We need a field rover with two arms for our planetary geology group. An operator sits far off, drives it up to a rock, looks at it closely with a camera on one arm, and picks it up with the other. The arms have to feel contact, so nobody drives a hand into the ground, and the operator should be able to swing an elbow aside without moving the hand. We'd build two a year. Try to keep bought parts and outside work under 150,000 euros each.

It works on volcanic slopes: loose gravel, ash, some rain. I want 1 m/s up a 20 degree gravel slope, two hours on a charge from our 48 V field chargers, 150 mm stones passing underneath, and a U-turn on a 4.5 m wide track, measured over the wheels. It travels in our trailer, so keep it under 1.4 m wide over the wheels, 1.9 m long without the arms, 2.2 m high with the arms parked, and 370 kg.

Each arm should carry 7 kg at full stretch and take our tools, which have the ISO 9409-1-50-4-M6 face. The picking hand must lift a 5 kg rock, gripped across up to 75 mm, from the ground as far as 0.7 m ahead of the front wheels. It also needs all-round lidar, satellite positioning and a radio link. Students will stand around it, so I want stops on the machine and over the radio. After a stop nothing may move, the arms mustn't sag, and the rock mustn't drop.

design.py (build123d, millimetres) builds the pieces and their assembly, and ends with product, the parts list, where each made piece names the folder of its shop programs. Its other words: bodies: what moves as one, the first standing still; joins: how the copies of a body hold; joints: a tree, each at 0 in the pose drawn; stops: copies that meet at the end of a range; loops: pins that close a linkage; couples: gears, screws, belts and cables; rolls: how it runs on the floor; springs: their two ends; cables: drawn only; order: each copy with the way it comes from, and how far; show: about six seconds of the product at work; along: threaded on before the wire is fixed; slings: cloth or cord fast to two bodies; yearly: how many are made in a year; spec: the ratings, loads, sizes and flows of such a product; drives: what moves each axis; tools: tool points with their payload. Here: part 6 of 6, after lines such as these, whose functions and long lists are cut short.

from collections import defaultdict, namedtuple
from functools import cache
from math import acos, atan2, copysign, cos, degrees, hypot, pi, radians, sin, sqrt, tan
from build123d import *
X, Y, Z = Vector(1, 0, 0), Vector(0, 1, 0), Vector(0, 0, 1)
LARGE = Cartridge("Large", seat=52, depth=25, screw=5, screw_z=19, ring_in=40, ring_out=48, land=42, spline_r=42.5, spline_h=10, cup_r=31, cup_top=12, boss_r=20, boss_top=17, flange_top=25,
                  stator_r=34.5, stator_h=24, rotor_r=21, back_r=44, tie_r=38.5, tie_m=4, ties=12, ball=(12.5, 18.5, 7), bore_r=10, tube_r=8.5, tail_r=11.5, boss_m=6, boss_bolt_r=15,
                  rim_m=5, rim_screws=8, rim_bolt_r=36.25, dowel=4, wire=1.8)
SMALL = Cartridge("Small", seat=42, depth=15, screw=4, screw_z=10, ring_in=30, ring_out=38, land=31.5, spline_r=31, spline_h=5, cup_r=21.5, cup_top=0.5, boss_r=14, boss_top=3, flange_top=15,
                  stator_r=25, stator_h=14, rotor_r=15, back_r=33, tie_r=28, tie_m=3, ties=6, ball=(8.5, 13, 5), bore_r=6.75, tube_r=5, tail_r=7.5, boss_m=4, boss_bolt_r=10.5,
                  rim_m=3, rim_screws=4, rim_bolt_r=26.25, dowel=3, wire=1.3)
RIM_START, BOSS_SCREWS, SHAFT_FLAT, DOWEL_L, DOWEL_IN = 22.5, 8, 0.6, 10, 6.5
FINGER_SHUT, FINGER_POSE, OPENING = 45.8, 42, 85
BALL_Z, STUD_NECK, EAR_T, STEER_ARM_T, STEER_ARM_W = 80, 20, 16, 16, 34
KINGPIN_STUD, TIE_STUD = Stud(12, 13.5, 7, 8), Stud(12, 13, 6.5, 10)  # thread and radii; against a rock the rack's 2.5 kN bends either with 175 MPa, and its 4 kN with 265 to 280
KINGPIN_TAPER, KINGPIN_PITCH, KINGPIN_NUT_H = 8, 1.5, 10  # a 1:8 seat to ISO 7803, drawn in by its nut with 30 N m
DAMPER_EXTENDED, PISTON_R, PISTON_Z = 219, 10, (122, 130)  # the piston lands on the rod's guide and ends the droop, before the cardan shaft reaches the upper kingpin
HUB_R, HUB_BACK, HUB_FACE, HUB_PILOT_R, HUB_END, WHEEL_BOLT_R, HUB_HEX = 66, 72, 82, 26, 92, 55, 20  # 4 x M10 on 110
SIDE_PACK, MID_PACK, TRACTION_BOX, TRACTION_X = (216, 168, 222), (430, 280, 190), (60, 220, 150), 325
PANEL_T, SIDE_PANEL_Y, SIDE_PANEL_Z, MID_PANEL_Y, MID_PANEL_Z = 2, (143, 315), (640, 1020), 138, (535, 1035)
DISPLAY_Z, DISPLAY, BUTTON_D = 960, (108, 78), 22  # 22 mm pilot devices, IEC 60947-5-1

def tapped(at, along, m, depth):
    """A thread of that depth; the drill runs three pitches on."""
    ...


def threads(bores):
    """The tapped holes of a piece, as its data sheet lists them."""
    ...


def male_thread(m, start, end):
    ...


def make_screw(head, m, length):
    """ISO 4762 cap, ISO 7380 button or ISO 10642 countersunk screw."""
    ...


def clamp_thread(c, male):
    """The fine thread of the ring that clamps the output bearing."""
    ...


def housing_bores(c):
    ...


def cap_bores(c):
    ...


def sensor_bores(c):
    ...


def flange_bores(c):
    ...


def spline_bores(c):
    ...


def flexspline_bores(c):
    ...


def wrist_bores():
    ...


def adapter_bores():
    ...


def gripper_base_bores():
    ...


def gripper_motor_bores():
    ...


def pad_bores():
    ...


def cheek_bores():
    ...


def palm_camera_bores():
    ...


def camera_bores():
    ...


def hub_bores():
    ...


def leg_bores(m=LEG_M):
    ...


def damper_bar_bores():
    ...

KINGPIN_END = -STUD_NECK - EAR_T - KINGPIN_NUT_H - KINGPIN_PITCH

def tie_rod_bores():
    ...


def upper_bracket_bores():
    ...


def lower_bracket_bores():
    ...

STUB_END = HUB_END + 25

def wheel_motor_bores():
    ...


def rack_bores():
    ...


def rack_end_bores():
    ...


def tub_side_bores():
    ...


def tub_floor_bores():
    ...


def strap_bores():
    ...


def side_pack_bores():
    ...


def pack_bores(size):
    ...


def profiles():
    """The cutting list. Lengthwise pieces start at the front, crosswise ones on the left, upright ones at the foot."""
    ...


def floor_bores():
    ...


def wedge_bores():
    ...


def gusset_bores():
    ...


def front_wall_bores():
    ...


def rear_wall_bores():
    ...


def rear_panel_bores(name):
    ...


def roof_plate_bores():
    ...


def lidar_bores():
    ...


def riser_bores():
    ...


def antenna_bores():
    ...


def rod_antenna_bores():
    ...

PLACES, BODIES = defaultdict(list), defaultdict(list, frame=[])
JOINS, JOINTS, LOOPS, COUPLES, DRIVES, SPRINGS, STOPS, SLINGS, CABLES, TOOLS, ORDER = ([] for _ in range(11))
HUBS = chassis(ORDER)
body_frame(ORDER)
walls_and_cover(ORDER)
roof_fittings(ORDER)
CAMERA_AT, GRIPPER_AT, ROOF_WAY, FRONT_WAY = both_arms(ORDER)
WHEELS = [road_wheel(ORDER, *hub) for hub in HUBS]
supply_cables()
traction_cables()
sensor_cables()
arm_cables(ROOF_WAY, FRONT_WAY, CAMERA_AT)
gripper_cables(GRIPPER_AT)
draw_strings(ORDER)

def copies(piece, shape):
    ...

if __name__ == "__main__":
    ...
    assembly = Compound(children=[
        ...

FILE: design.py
        *copies("Sunk screw M8x100", make_screw("Sunk", 8, 100)),  # Sunk screw M8x100
    ])

AL6061, AL7075, AL5052, AL6063, A356, S235 = "aluminium 6061-T6", "aluminium 7075-T6", "aluminium 5052-H32", "aluminium 6063-T6", "aluminium A356", "mild steel S235"
KINGPIN_THREAD = {**male_thread(KINGPIN_STUD.m, (0, 0, 1 - STUD_NECK - EAR_T), (0, 0, KINGPIN_END)), "pitch": KINGPIN_PITCH}
COIL_OVER = f"coil-over shock absorber {DAMPER_EXTENDED} mm extended, stroke 25, with rebound and bump stops and its spring, 95 N/mm, free length 137"
SCREW_STANDARD = {"Cap": "ISO4762", "Button": "ISO7380", "Sunk": "ISO10642"}


def made(folder, material, finish, bores=(), **more):
    return {"folder": folder, "material": material, "finish": finish, **({"threads": threads(bores)} if threads(bores) else {}), **more}


def bought(what, material, finish, grams, **more):
    return {"bought": what, "material": material, "finish": finish, "grams": grams, **more}


PIECES = {
    "Large housing": made("large_housing", AL7075, "aluminium", threads=[*threads(housing_bores(LARGE)), clamp_thread(LARGE, False)]),
    "Large cap": made("large_cap", AL6061, "aluminium", cap_bores(LARGE)),
    "Large rotor shaft": made("large_rotor_shaft", "stainless steel 303", "stainless steel"),
    "Large torque sensor": made("large_torque_sensor", AL7075, "aluminium", sensor_bores(LARGE)),
    "Large output flange": made("large_output_flange", AL7075, "aluminium", flange_bores(LARGE)),
    "Large cable tube": made("large_cable_tube", AL6061, "aluminium"),
    "Large circular spline 160": bought("strain wave gear set size 25, 160:1, high torque", "steel", "steel", 190, threads=threads(spline_bores(LARGE))),
    "Large flexspline 160": bought("strain wave gear set size 25, 160:1, high torque", "steel", "steel", 90, threads=threads(flexspline_bores(LARGE))),
    "Large wave generator 160": bought("strain wave gear set size 25, 160:1, high torque", "steel", "steel", 140),
    "Large circular spline 100": bought("strain wave gear set size 25, 100:1, high torque", "steel", "steel", 190, threads=threads(spline_bores(LARGE))),
    "Large flexspline 100": bought("strain wave gear set size 25, 100:1, high torque", "steel", "steel", 90, threads=threads(flexspline_bores(LARGE))),
    "Large wave generator 100": bought("strain wave gear set size 25, 100:1, high torque", "steel", "steel", 140),
    "Large brake": bought("power-off holding brake 24 V 10 W, 1.2 N m", "steel", "blackened steel", 90),
    "Large brake disc": bought("power-off holding brake 24 V 10 W, 1.2 N m", "steel", "steel", 28),
    "Large bearing outer": {"bought": "BEARING 6805"},
    "Large bearing inner": {"bought": "BEARING 6805"},

    "Large shim": bought("shim ring 33 x 36 x 0.25, from a set of 0.1 to 0.65 in steps of 0.05", "steel", "steel", 0.4),
    "Large roller bearing outer": bought("crossed-roller bearing 80 x 96 x 8", "steel", "steel", 55),
    "Large roller bearing inner": bought("crossed-roller bearing 80 x 96 x 8", "steel", "steel", 50),
    "Large clamp ring": made("large_clamp_ring", AL7075, "aluminium", threads=[clamp_thread(LARGE, True)]),
    "Large tail bearing outer": bought("thin ball bearing 6703, 17 x 23 x 4", "steel", "steel", 2.6),
    "Large tail bearing inner": bought("thin ball bearing 6703, 17 x 23 x 4", "steel", "steel", 1.4),
    "Large rim dowel": {"bought": f"ISO2338 {LARGE.dowel}x{DOWEL_L}"},
    "Large lip seal": bought("shaft lip seal 84 x 90 x 3", "rubber NBR", "black rubber", 3),
    "Large gauge ring": bought("strain gauge bridge on a flexible ring, 62 across", "PET", "#c8802a plastic", 1),
    "Large motor encoder ring": bought("magnetic commutation ring, 20 poles of sintered NdFeB, 1.2 T, in a steel cup, bore 25", "steel", "dark grey plastic", 26),
    "Large output encoder ring": bought("magnetic absolute encoder ring, nonius 32/31, bore 17", "steel", "dark grey plastic", 9),
    "Small housing": made("small_housing", AL7075, "aluminium", threads=[*threads(housing_bores(SMALL)), clamp_thread(SMALL, False)]),
    "Small cap": made("small_cap", AL6061, "aluminium", cap_bores(SMALL)),
    "Small rotor shaft": made("small_rotor_shaft", "stainless steel 303", "stainless steel"),
    "Small torque sensor": made("small_torque_sensor", AL7075, "aluminium", sensor_bores(SMALL)),
    "Small output flange": made("small_output_flange", AL7075, "aluminium", flange_bores(SMALL)),
    "Small cable tube": made("small_cable_tube", AL6061, "aluminium"),
    "Small circular spline 160": bought("strain wave gear set size 17, 160:1, made to order", "steel", "steel", 55, threads=threads(spline_bores(SMALL))),
    "Small flexspline 160": bought("strain wave gear set size 17, 160:1, made to order", "steel", "steel", 20, threads=threads(flexspline_bores(SMALL))),
    "Small wave generator 160": bought("strain wave gear set size 17, 160:1, made to order", "steel", "steel", 35),
    "Small brake": bought("power-off holding brake 24 V 5 W, 0.3 N m", "steel", "blackened steel", 35),
    "Small brake disc": bought("power-off holding brake 24 V 5 W, 0.3 N m", "steel", "steel", 12),
    "Small bearing outer": {"bought": "BEARING 6803"},
    "Small bearing inner": {"bought": "BEARING 6803"},
    "Small shim": bought("shim ring 22 x 25 x 0.25, from a set of 0.1 to 0.65 in steps of 0.05", "steel", "steel", 0.3),
    "Small roller bearing outer": bought("crossed-roller bearing 60 x 76 x 8", "steel", "steel", 40),
    "Small roller bearing inner": bought("crossed-roller bearing 60 x 76 x 8", "steel", "steel", 35),
    "Small clamp ring": made("small_clamp_ring", AL7075, "aluminium", threads=[clamp_thread(SMALL, True)]),
    "Small tail bearing outer": bought("thin ball bearing 6700, 10 x 15 x 4", "steel", "steel", 1.2),
    "Small tail bearing inner": bought("thin ball bearing 6700, 10 x 15 x 4", "steel", "steel", 0.7),
    "Small rim dowel": {"bought": f"ISO2338 {SMALL.dowel}x{DOWEL_L}"},
    "Small lip seal": bought("shaft lip seal 63 x 69 x 3", "rubber NBR", "black rubber", 2),
    "Small gauge ring": bought("strain gauge bridge on a flexible ring, 43 across", "PET", "#c8802a plastic", 1),
    "Small motor encoder ring": bought("magnetic commutation ring, 20 poles of sintered NdFeB, 1.2 T, in a steel cup, bore 17", "steel", "dark grey plastic", 32),
    "Small output encoder ring": bought("magnetic absolute encoder ring, nonius 32/31, bore 10", "steel", "dark grey plastic", 12),
    "Stator 70x18": bought("frameless brushless motor 70x18, 48 V 1.25 N m at 10 A, 3200 rpm, with thermistor", "copper", "copper", 255),
    "Rotor 70x18": bought("frameless brushless motor 70x18, 48 V 1.25 N m at 10 A, 3200 rpm, with thermistor", "steel", "blackened steel", 85),
    "Stator 70x10": bought("frameless brushless motor 70x10, 48 V 0.74 N m at 7 A, 3700 rpm, with thermistor", "copper", "copper", 175),
    "Rotor 70x10": bought("frameless brushless motor 70x10, 48 V 0.74 N m at 7 A, 3700 rpm, with thermistor", "steel", "blackened steel", 55),
    "Stator 50x08": bought("frameless brushless motor 50x08, 48 V 0.3 N m at 5 A, 6600 rpm, with thermistor", "copper", "copper", 62),
    "Rotor 50x08": bought("frameless brushless motor 50x08, 48 V 0.3 N m at 5 A, 6600 rpm, with thermistor", "steel", "blackened steel", 24),
    "Drive board spacer": bought("spacer 2.7 x 5 x 3", "PA6", "white plastic", 0.05),
    "Thermal pad": bought("die-cut insulating thermal pad 3 W/mK, 3.5 thick, 30 Shore 00", "silicone", "grey rubber", 7),
    "Flange dowel": {"bought": "ISO2338 6x12"},
    "Drive board": made("drive_board", "FR4", "green plastic"),
    "Arm base": made("arm_base", AL6061, "white paint"),
    "Arm link": made("arm_link", A356, "white paint"),
    "Forearm link": made("forearm_link", A356, "white paint"),
    "Wrist housing": made("wrist_housing", A356, "white paint", wrist_bores()),
    "Key way plug": bought("blanking plug for a 12 mm hole", "rubber EPDM", "black rubber", 0.7),
    "Wrist lead plug": bought("keyed round in-line connector, two poles, 6.5 across, 60 V 10 A", "PA6", "black plastic", 1.5),
    "Wrist lead socket": bought("keyed round in-line connector, two poles, 6.5 across, 60 V 10 A", "PA6", "black plastic", 1.5),
    "Sleeve guard": made("sleeve_guard", "PA12", "white plastic"),
    "Shoulder panel A": made("shoulder_panel_a", "fabric", "#f1f0ea fabric"),
    "Shoulder panel B": made("shoulder_panel_b", "fabric", "#f1f0ea fabric"),
    "Roof elbow panel A": made("roof_elbow_panel_a", "fabric", "#f1f0ea fabric"),
    "Roof elbow panel B": made("roof_elbow_panel_b", "fabric", "#f1f0ea fabric"),
    "Roof elbow panel C": made("roof_elbow_panel_c", "fabric", "#f1f0ea fabric"),
    "Front elbow panel A": made("front_elbow_panel_a", "fabric", "#f1f0ea fabric"),
    "Front elbow panel B": made("front_elbow_panel_b", "fabric", "#f1f0ea fabric"),
    "Front elbow panel C": made("front_elbow_panel_c", "fabric", "#f1f0ea fabric"),
    "Roof wrist panel A": made("roof_wrist_panel_a", "fabric", "#f1f0ea fabric"),
    "Roof wrist panel B": made("roof_wrist_panel_b", "fabric", "#f1f0ea fabric"),
    "Roof wrist panel C": made("roof_wrist_panel_c", "fabric", "#f1f0ea fabric"),
    "Roof wrist panel D": made("roof_wrist_panel_d", "fabric", "#f1f0ea fabric"),
    "Front wrist panel A": made("front_wrist_panel_a", "fabric", "#f1f0ea fabric"),
    "Front wrist panel B": made("front_wrist_panel_b", "fabric", "#f1f0ea fabric"),
    "Front wrist panel C": made("front_wrist_panel_c", "fabric", "#f1f0ea fabric"),
    "Front wrist panel D": made("front_wrist_panel_d", "fabric", "#f1f0ea fabric"),
    "Shoulder cuff": made("shoulder_cuff", "fabric", "#f1f0ea fabric"),
    "Roof cuff": made("roof_cuff", "fabric", "#f1f0ea fabric"),
    "Front cuff": made("front_cuff", "fabric", "#f1f0ea fabric"),
    "Draw band": bought("webbing tie band 10 mm", "fabric", "#f1f0ea fabric", 4),
    "Cord lock": bought("cord lock for two 4 mm cords", "acetal (POM)", "black plastic", 1),
    "Sleeve cuff": bought("webbing tie band 18 mm", "fabric", "#f1f0ea fabric", 6),
    "Tool adapter": made("tool_adapter", AL6061, "aluminium", adapter_bores()),
    "Gripper base": made("gripper_base", AL6061, "black paint", gripper_base_bores()),
    "Lead collar": made("lead_collar", "PA12", "white plastic"),
    "Gripper motor": bought("flat brushless gear motor 24 V 20 W, 600 rpm, 0.9 N m peak, with thrust bearing, encoder and RS-485 driver", "steel", "steel", 130, threads=threads(gripper_motor_bores())),
    "Gripper motor shaft": bought("flat brushless gear motor 24 V 20 W, 600 rpm, 0.9 N m peak, with thrust bearing, encoder and RS-485 driver", "steel", "steel", 12),
    "Gripper worm": bought("worm reducer set 45:1 with two sectors", "steel", "steel", 20),
    "Gripper sector": bought("worm reducer set 45:1 with two sectors", "phosphor bronze", "bronze", 47),
    "Gear cover": made("gear_cover", "PA12", "black plastic"),
    "Finger driver": made("finger_driver", AL7075, "black paint"),
    "Finger coupler": made("finger_coupler", AL7075, "black paint"),
    "Knee spring": bought("extension spring 5 x 0.6 with two hooks, 0.3 N/mm, free length 28 between pins", "spring steel", "steel", 1.3),
    "Finger follower": made("finger_follower", AL7075, "aluminium"),
    "Fingertip": made("fingertip", AL7075, "black paint"),
    "Gripper cheek": made("gripper_cheek", AL7075, "black paint", cheek_bores()),
    "Finger pad": bought("gripper finger pad 22 x 37, silicone on aluminium", "aluminium", "dark grey plastic", 11, threads=threads(pad_bores())),
    "Finger pin": {"bought": "ISO2338 4x22"},
    "Coupler pin": {"bought": "ISO2338 4x32"},
    "Pivot pin": {"bought": "ISO2338 4x10"},
    "Palm camera": bought("miniature USB camera 5 V 1 W, with a 5 m lead", "aluminium", "black plastic", 8, threads=threads(palm_camera_bores())),
    "Camera housing": made("camera_housing", "PA12", "#d4d6d6 plastic"),
    "Camera bezel": made("camera_bezel", "PA12", "black plastic"),
    "Camera": bought("network camera with lens, 48 V PoE 4 W", "aluminium", "black plastic", 220, threads=threads(camera_bores())),
    "Tyre": bought("knobbed tubeless ATV tyre 22 x 11-10, 0.35 bar", "rubber NR", "#3c3a39 rubber", 7500),
    "Tyre valve": bought("snap-in tyre valve TR 412", "rubber EPDM", "black rubber", 8),
    "Rim outer half": made("rim_outer_half", AL5052, "chrome"),
    "Rim inner half": made("rim_inner_half", AL5052, "chrome"),
    "Hub": made("hub", "steel C45", "zinc steel", hub_bores()),
    "Hub washer": {"bought": "ISO7089 M16"},
    "Hub nut": {"bought": "ISO7040 M16"},
    "Wheel bearing outer": bought("sealed double-row wheel bearing 30 x 55 x 26", "steel", "steel", 160),
    "Wheel bearing inner": bought("sealed double-row wheel bearing 30 x 55 x 26", "steel", "steel", 100),
    "Wheel bearing clip": bought("internal retaining clip DIN 472 55 x 2", "spring steel", "blackened steel", 8, flexible=True),
    "Knuckle": made("knuckle", AL6061, "aluminium"),
    "Wishbone leg": made("wishbone_leg", S235, "black paint", leg_bores()),
    "Wishbone apex": made("wishbone_apex", S235, "black paint"),
    "Damper bar": made("damper_bar", S235, "black paint", damper_bar_bores()),
    "Rod end M12": bought("heat-treated rod end, bore 12, shank M12, with wide ball", "steel", "zinc steel", 65, threads=[male_thread(12, (0, 0, 19), (0, 0, 53))]),
    "Rod end ball M12": bought("heat-treated rod end, bore 12, shank M12, with wide ball", "steel", "chrome", 30),
    "Jam nut M12": {"bought": "ISO4035 M12"},
    "Rod end M16": bought("heat-treated rod end, bore 12, shank M16, with wide ball", "steel", "zinc steel", 95, threads=[male_thread(16, (0, 0, 19), (0, 0, 53))]),
    "Rod end ball M16": bought("heat-treated rod end, bore 12, shank M16, with wide ball", "steel", "chrome", 30),
    "Jam nut M16": {"bought": "ISO4035 M16"},
    "Kingpin nut": bought("thin all-metal lock nut M12 x 1.5, 10 high, class 10", "steel", "zinc steel", 11, threads=[{**KINGPIN_THREAD, "male": False, "from": [0, 0, 0], "to": [0, 0, KINGPIN_NUT_H]}]),
    "Lock nut M12": {"bought": "ISO7040 M12"},
    "Nut M8": {"bought": "ISO4032 M8"},
    "Washer M8": {"bought": "ISO7089 M8"},
    "Clinch nut M3": {"bought": "CLINCH M3"},
    "Clinch nut M4": {"bought": "CLINCH M4"},
    "Clinch nut M5": {"bought": "CLINCH M5"},
    "Ball joint socket": bought("heat-treated press-in ball joint 38, ball 27, stud 16 with a 1:8 taper and M12 x 1.5", "steel", "zinc steel", 115),
    "Ball joint stud": bought("heat-treated press-in ball joint 38, ball 27, stud 16 with a 1:8 taper and M12 x 1.5", "steel", "steel", 120, threads=[KINGPIN_THREAD]),
    "Tie rod end socket": bought("heat-treated tie rod end M12, ball 26, stud M12", "steel", "zinc steel", 100, threads=[male_thread(12, (19, 0, 0), (53, 0, 0))]),
    "Tie rod end stud": bought("heat-treated tie rod end M12, ball 26, stud M12", "steel", "steel", 115, threads=[male_thread(12, (0, 0, -34), (0, 0, -52))]),
    "Tie rod": made("tie_rod", "steel C45", "black paint", tie_rod_bores()),
    "Upper bracket": made("upper_bracket", AL7075, "black paint", upper_bracket_bores()),
    "Lower bracket": made("lower_bracket", AL7075, "black paint", lower_bracket_bores()),
    "Damper": bought(COIL_OVER, "aluminium", "black paint", 380),
    "Damper rod": bought(COIL_OVER, "steel", "steel", 260),
    "Damper sleeve": bought(COIL_OVER, "steel", "steel", 16),
    "Spring": bought(COIL_OVER, "spring steel", "black paint", 470),
    "Cardan inner yoke": bought("cardan shaft with two universal joints, 250 N m", "steel", "steel", 300),
    "Cardan outer yoke": bought("cardan shaft with two universal joints, 250 N m", "steel", "steel", 400, threads=[male_thread(16, (0, 0, HUB_END - 2), (0, 0, STUB_END))]),
    "Cardan cross": bought("cardan shaft with two universal joints, 250 N m", "steel", "steel", 130),
    "Cardan shaft": bought("cardan shaft with two universal joints, 250 N m", "steel", "steel", 850),
    "Wheel motor": bought("brushless planetary gear motor 48 V 450 W, 64:1, with brake and encoder", "steel", "dark grey paint", 6200, threads=threads(wheel_motor_bores())),
    "Wheel motor shaft": bought("brushless planetary gear motor 48 V 450 W, 64:1, with brake and encoder", "steel", "steel", 500),
    "Steering gear": bought("linear steering servo actuator 48 V 240 W, 2.5 kN, self-locking, with absolute sensor", "aluminium", "aluminium", 3200, threads=threads(rack_bores())),
    "Steering rack": bought("linear steering servo actuator 48 V 240 W, 2.5 kN, self-locking, with absolute sensor", "steel", "steel", 850),
    "Rack end": made("rack_end", AL7075, "aluminium", rack_end_bores()),
    "Dowel 8x30": {"bought": "ISO2338 8x30"},
    "Dowel 8x20": {"bought": "ISO2338 8x20"},
    "Tub side": made("tub_side", AL5052, "#1f2126 paint", tub_side_bores()),
    "Tub floor": made("tub_floor", AL5052, "#1f2126 paint", tub_floor_bores()),
    "Strap": made("strap", AL5052, "#1f2126 paint", strap_bores()),
    "Bulkhead": made("bulkhead", AL5052, "#1f2126 paint"),
    "Cross member": made("cross_member", AL5052, "#1f2126 paint"),
    "Battery tray": made("battery_tray", AL5052, "#1f2126 paint"),
    "Lid": made("lid", AL5052, "#1f2126 paint"),
    "Nose": made("nose", AL5052, "#2a2d35 paint"),
    "Battery cradle": made("battery_cradle", AL5052, "#1f2126 paint"),
    "Cradle skid": made("cradle_skid", AL5052, "#1f2126 paint"),
    "Side battery": bought("cased lithium battery pack 48 V 22 Ah with blind inserts, protection, thermistor, fuse and keyed touch-proof plug terminals", "ABS", "black plastic", 11500, threads=threads(side_pack_bores())),
    "Middle battery": bought("cased lithium battery pack 48 V 42 Ah with blind inserts, protection, thermistor, fuse and keyed touch-proof plug terminals", "ABS", "black plastic", 22000, threads=threads(pack_bores(MID_PACK))),
    "Traction controller": bought("three-channel motor controller 48 V 3 x 25 A with brake outputs", "aluminium", "aluminium", 1800, threads=threads(pack_bores(TRACTION_BOX))),
    "Thick grommet": bought("cable grommet 36 x 4", "rubber EPDM", "black rubber", 6),
    "Wall grommet": bought("cable grommet 22 x 5", "rubber EPDM", "black rubber", 3),
    "Roof grommet": bought("sealing grommet 13 x 12 for a 5 mm cable", "rubber EPDM", "black rubber", 2),
    "Grommet": bought("cable grommet 36 x 3", "rubber EPDM", "black rubber", 5),
    "Deck rail": made("deck_rail", AL6063, "aluminium", profiles()["Deck rail"].bores),
    "Ledge bar": made("ledge_bar", AL6063, "aluminium", profiles()["Ledge bar"].bores),
    "Bumper": made("bumper", AL6063, "aluminium", profiles()["Bumper"].bores),
    "Post": made("post", AL6063, "aluminium", profiles()["Post"].bores),
    "Front beam": made("front_beam", AL6063, "aluminium", profiles()["Front beam"].bores),
    "Beam": made("beam", AL6063, "aluminium", profiles()["Beam"].bores),
    "Side rail": made("side_rail", AL6063, "aluminium", profiles()["Side rail"].bores),
    "Upright": made("upright", AL6063, "aluminium", profiles()["Upright"].bores),
    "Longeron": made("longeron", AL6063, "aluminium", profiles()["Longeron"].bores),
    "Roof beam": made("roof_beam", AL6063, "aluminium", profiles()["Roof beam"].bores),
    "Spine rail": made("spine_rail", AL6063, "aluminium", profiles()["Spine rail"].bores),
    "Mast": made("mast", AL6063, "aluminium", profiles()["Mast"].bores),
    "Outrigger": made("outrigger", AL6063, "aluminium", profiles()["Outrigger"].bores),
    "Slot nut M4": bought("T-slot nut M4 for slot 8", "steel", "zinc steel", 9, threads=threads([tapped((0, 0, -2.2), -Z, 4, 6)])),
    "Slot nut M6": bought("T-slot nut M6 for slot 8", "steel", "zinc steel", 9, threads=threads([tapped((0, 0, -2.2), -Z, 6, 6)])),
    "Slot nut M8": bought("T-slot nut M8 for slot 8", "steel", "zinc steel", 9, threads=threads([tapped((0, 0, -2.2), -Z, 8, 6)])),
    "Slot washer": bought("square plate washer 28 x 28 x 5, hole 9", "steel", "zinc steel", 28),
    "Hem strip": bought("slide-in cover strip for slot 8 with hook tape, cut to length", "PVC", "grey plastic", 150),
    "End cap": bought("end cap 30 x 30 for slot 8 profile", "PA6", "black plastic", 4),
    "Wide end cap": bought("end cap 30 x 60 for slot 8 profile", "PA6", "black plastic", 9),
    "Corner bracket": bought("die-cast corner bracket 28 x 28 for slot 8 profile", "aluminium", "aluminium", 20),
    "Ledge plate": made("ledge_plate", AL5052, "white paint"),
    "Ledge end": made("ledge_end", AL6061, "aluminium"),
    "Floor": made("floor", AL5052, "aluminium", floor_bores()),
    "Arm controller": bought("seven-axis arm controller 48 V 900 W with a regulated 44 V bus and a 24 V tool outlet", "aluminium", "light grey paint", 9000),
    "Computer": bought("fanless computer 24 V 60 W", "aluminium", "dark grey paint", 3000),
    "Network switch": bought("PoE network switch 24 V 20 W", "aluminium", "dark grey paint", 500),
    "Radio": bought("network radio with radio stop 24 V 15 W", "aluminium", "aluminium", 600),
    "Inertial unit": bought("inertial unit 24 V 1 W", "aluminium", "orange paint", 70),
    "Converter": bought("DC converter 48 V to 24 V 400 W", "aluminium", "aluminium", 1400),
    "Fuse block": bought("covered fuse block 58 V with a battery, a live and a switched bar: 125 A main, 2 x 40 A traction, 2 x 25 A arms, 15 A converter, 20 A charging, 1 A monitor", "PA6", "black plastic", 550),
    "Contactor": bought("contactor 48 V 150 A, coil 24 V 4 W", "PA6", "black plastic", 430),
    "Safety relay": bought("two-channel safety relay 24 V 3 W", "PA6", "yellow plastic", 250),
    "Interface box": bought("lidar interface box with a 24 V inlet and a network socket", "aluminium", "black paint", 120),
    "Fan": bought("fan 120 x 25, 24 V 4 W, with filter and finger guard", "PBT-GF30", "black plastic", 170),
    "Power board": made("power_board", "FR4", "green plastic"),
    "Board spacer": bought("spacer 3.2 x 6 x 10", "PA6", "white plastic", 0.3),
    "Arm wedge": made("arm_wedge", AL6061, "aluminium", wedge_bores()),
    "Shroud": made("shroud", "PA12", "#eeede4 plastic"),
    "Arm plate": made("arm_plate", AL6061, "aluminium"),
    "Gusset": made("gusset", AL6061, "aluminium", gusset_bores()),
    "Front wall": made("front_wall", AL5052, "#6b7583 paint", front_wall_bores()),
    "Rear wall": made("rear_wall", AL5052, "#5d646f paint", rear_wall_bores()),
    "Control panel": made("control_panel", AL5052, "white paint", rear_panel_bores("Control panel")),
    "Blank panel": made("blank_panel", AL5052, "white paint"),
    "Middle panel": made("middle_panel", AL5052, "#26262c paint"),
    "Display": bought("battery monitor with display and keys, 48 V 1 W", "ABS", "grey plastic", 120),
    "Green button": bought("green push button 22 mm, 24 V 3 A", "PA6", "#18a58a plastic", 30, threads=[{"male": True, "d": BUTTON_D, "pitch": 1.5, "from": [0, 0, 0], "to": [0, 0, -16]}]),
    "Red button": bought("red push button 22 mm, 24 V 3 A", "PA6", "red plastic", 30, threads=[{"male": True, "d": BUTTON_D, "pitch": 1.5, "from": [0, 0, 0], "to": [0, 0, -16]}]),
    "Amber button": bought("amber push button 22 mm, 24 V 3 A", "PA6", "#e0a018 plastic", 30, threads=[{"male": True, "d": BUTTON_D, "pitch": 1.5, "from": [0, 0, 0], "to": [0, 0, -16]}]),
    "Key switch": bought("key switch 22 mm, 24 V 3 A", "PA6", "black plastic", 30, threads=[{"male": True, "d": BUTTON_D, "pitch": 1.5, "from": [0, 0, 0], "to": [0, 0, -16]}]),
    "Main switch": bought("battery isolator switch 58 V 200 A with its handle", "PA6", "black plastic", 320, threads=[{"male": True, "d": BUTTON_D, "pitch": 1.5, "from": [0, 0, 0], "to": [0, 0, PANEL_T + 8]}]),
    "Main switch handle": bought("battery isolator switch 58 V 200 A with its handle", "PA6", "red plastic", 35, threads=[{"male": False, "d": BUTTON_D, "pitch": 1.5, "from": [0, 0, 0], "to": [0, 0, 8.5]}]),
    "Charging socket": bought("charging socket 22 mm with cap, 58 V 20 A", "PA6", "black plastic", 30, threads=[{"male": True, "d": BUTTON_D, "pitch": 1.5, "from": [0, 0, 0], "to": [0, 0, -16]}]),
    "Button nut": bought("ring nut M22 x 1.5", "PA6", "black plastic", 2, threads=[{"male": False, "d": BUTTON_D, "pitch": 1.5, "from": [0, 0, 0], "to": [0, 0, -6]}]),
    "Lamp": bought("LED work lamp 24 V 6 W", "aluminium", "black paint", 130),
    "Lamp lens": bought("LED work lamp 24 V 6 W", "PC", "#d5d8dc plastic", 20),
    "Front hoop": made("front_hoop", AL5052, "#1f2126 paint"),
    "Rear hood": made("rear_hood", AL5052, "#1f2126 paint"),
    "Cover top": made("cover_top", "fabric", "#869196 fabric"),
    "Cover left side": made("cover_left_side", "fabric", "#e6e7ea fabric"),
    "Cover right side": made("cover_right_side", "fabric", "#e6e7ea fabric"),
    "Roof plate": made("roof_plate", AL6061, "aluminium", roof_plate_bores()),
    "Roof seal": made("roof_seal", "rubber EPDM", "black rubber"),
    "Collar": made("collar", "PA12", "white plastic"),
    "Mast foot": made("mast_foot", AL5052, "aluminium"),
    "Lidar mount": made("lidar_mount", "PA12", "black plastic"),
    "Lidar base": bought("16-line lidar 24 V 8 W", "aluminium", "aluminium", 330, threads=threads(lidar_bores())),
    "Lidar window": bought("16-line lidar 24 V 8 W", "PC", "#1f78b4 plastic", 380),
    "Lidar cap": bought("16-line lidar 24 V 8 W", "aluminium", "aluminium", 120),
    "Compression limiter": bought("flanged compression limiter M8 x 10", "steel", "zinc steel", 5),
    "Beacon foot": made("beacon_foot", "PA12", "#2b2b2e plastic"),
    "Beacon": bought("LED beacon 24 V 2 W", "PC", "#f0cfe0 plastic", 45),
    "Riser": made("riser", AL6061, "aluminium", riser_bores()),
    "Antenna foot": made("antenna_foot", "PA12", "black plastic"),
    "Antenna": bought("satellite positioning antenna", "ASA", "#f1e9d8 plastic", 180, threads=threads(antenna_bores())),
    "Stop box": bought("emergency stop station, two channels, 24 V 3 A", "PC", "#f2b010 plastic", 140),
    "Stop knob": bought("emergency stop station, two channels, 24 V 3 A", "PA6", "red plastic", 30),
    "Receiver": bought("two-antenna positioning receiver 24 V 3 W", "aluminium", "white paint", 350),
    "Rod antenna": bought("omnidirectional rod antenna with saddles", "PVC", "white plastic", 600, threads=threads(rod_antenna_bores())),
    "Stub antenna": bought("stub antenna with bracket, for the radio stop", "PVC", "white plastic", 150),
    **{name: {"bought": f"{SCREW_STANDARD[name.split()[0]]} {name.split()[2]}"} for name in PLACES if " screw M" in name},
}


def arm_move(name, *angles):
    return {f"{name} J{k + 1}": angle for k, angle in enumerate(angles)}


def grip(finger, knee=0):
    return {"finger A": finger, "finger A knee": knee, "finger B knee": knee}


SHOW = [
    {"move": {"roll": 500, "front steering": 10, "rear steering": 17, **arm_move("roof", -40, 10, 12, 12, -15, -10, 25)}, "seconds": 1.3},
    {"move": {**arm_move("front", -80, 3, 26, -2, -53, -15, 45), **grip(-FINGER_POSE), "roof J1": -10}, "seconds": 1.4},
    {"move": grip(-14, -10), "seconds": 0.5},
    {"move": {**arm_move("front", -25, -14, 30, -20, 35, -18, 60), **arm_move("roof", 35, 0, 0, 0, 0, 0, 0)}, "seconds": 1.2},
    {"move": {"roll": 0, "front steering": -28, "rear steering": -19, "roof J1": 0, **arm_move("front", 0, 0, 0, 0, 0, 0, 0)}, "seconds": 1.6},
]

product = {
    "name": "Two-armed research rover",
    "yearly": 2,
    "pieces": PIECES,
    "bodies": BODIES,
    "joins": JOINS,
    "joints": JOINTS,
    "loops": LOOPS,
    "couples": COUPLES,
    "drives": DRIVES,
    "springs": SPRINGS,
    "stops": STOPS,
    "slings": SLINGS,
    "tools": TOOLS,
    "rolls": {"along": [-1, 0, 0], "wheels": WHEELS},
    # Every lead in a sheath has its return core. 48 V, 4.1 kWh: three fused packs, each on plugs (16 mm2) -> the fuse block's battery bar -> 125 A fuse -> main switch -> its live bar
    #   -> two contactors in series -> its switched bar, all by 25 mm2 for 92 A. The live bar feeds only the converter (15 A) and the monitor (1 A), and takes the charging socket (20 A).
    #   The safety relay feeds both coils; the stop button, the red rear button and the radio stop open both its channels: every drive is dead, the gripper's too, and every brake falls in.
    #   2 x 40 A, switched: a traction controller for two wheel motors (11 A, 25 A peak) with their brakes and encoders and one steering gear (5 A) with its sensor, by one cable each.
    #   2 x 25 A, switched: an arm controller. Its regulated 44 V 20 A and its field bus go from drive board to drive board, by a plugged lead through each link; the last board ends the bus.
    #     A board has a 15 A fuse. It drives its motor (11.6 A peak, limited to that motor's rating by three shunts and its thermistor) and its brake (24 V, pulsed), and reads both encoders and the gauge bridge.
    #     The front controller's tool outlet feeds the gripper (24 V 1 A, RS-485). J7's supply comes through an in-line plug in the wrist.
    # 24 V, 16 A, from the live bar: converter, turned on and off by the key switch -> power board, eight fused outlets: two computers, safety relay, fans, network switch and lidar, radio, inertial unit and receiver, lamps and beacons.
    #   5 V, 0.2 A: a computer's USB port feeds the palm camera and takes its data, by a lead that is tied along the gripper's.
    #   The switch feeds the roof camera (blue lead, 48 V). The lidar's lead ends at its interface box, which takes 24 V from the power board and has a patch lead to the switch.
    #   The positioning receiver has a 24 V lead, a data lead to a computer, and a coaxial lead to each mushroom antenna; the radio has one to the rod antenna and one to the stub.
    "cables": CABLES,
    "order": ORDER,
    "show": SHOW,
    "spec": {"grams": 300000, "volts": 48, "watts": 1500, "run_hours": 2},
}
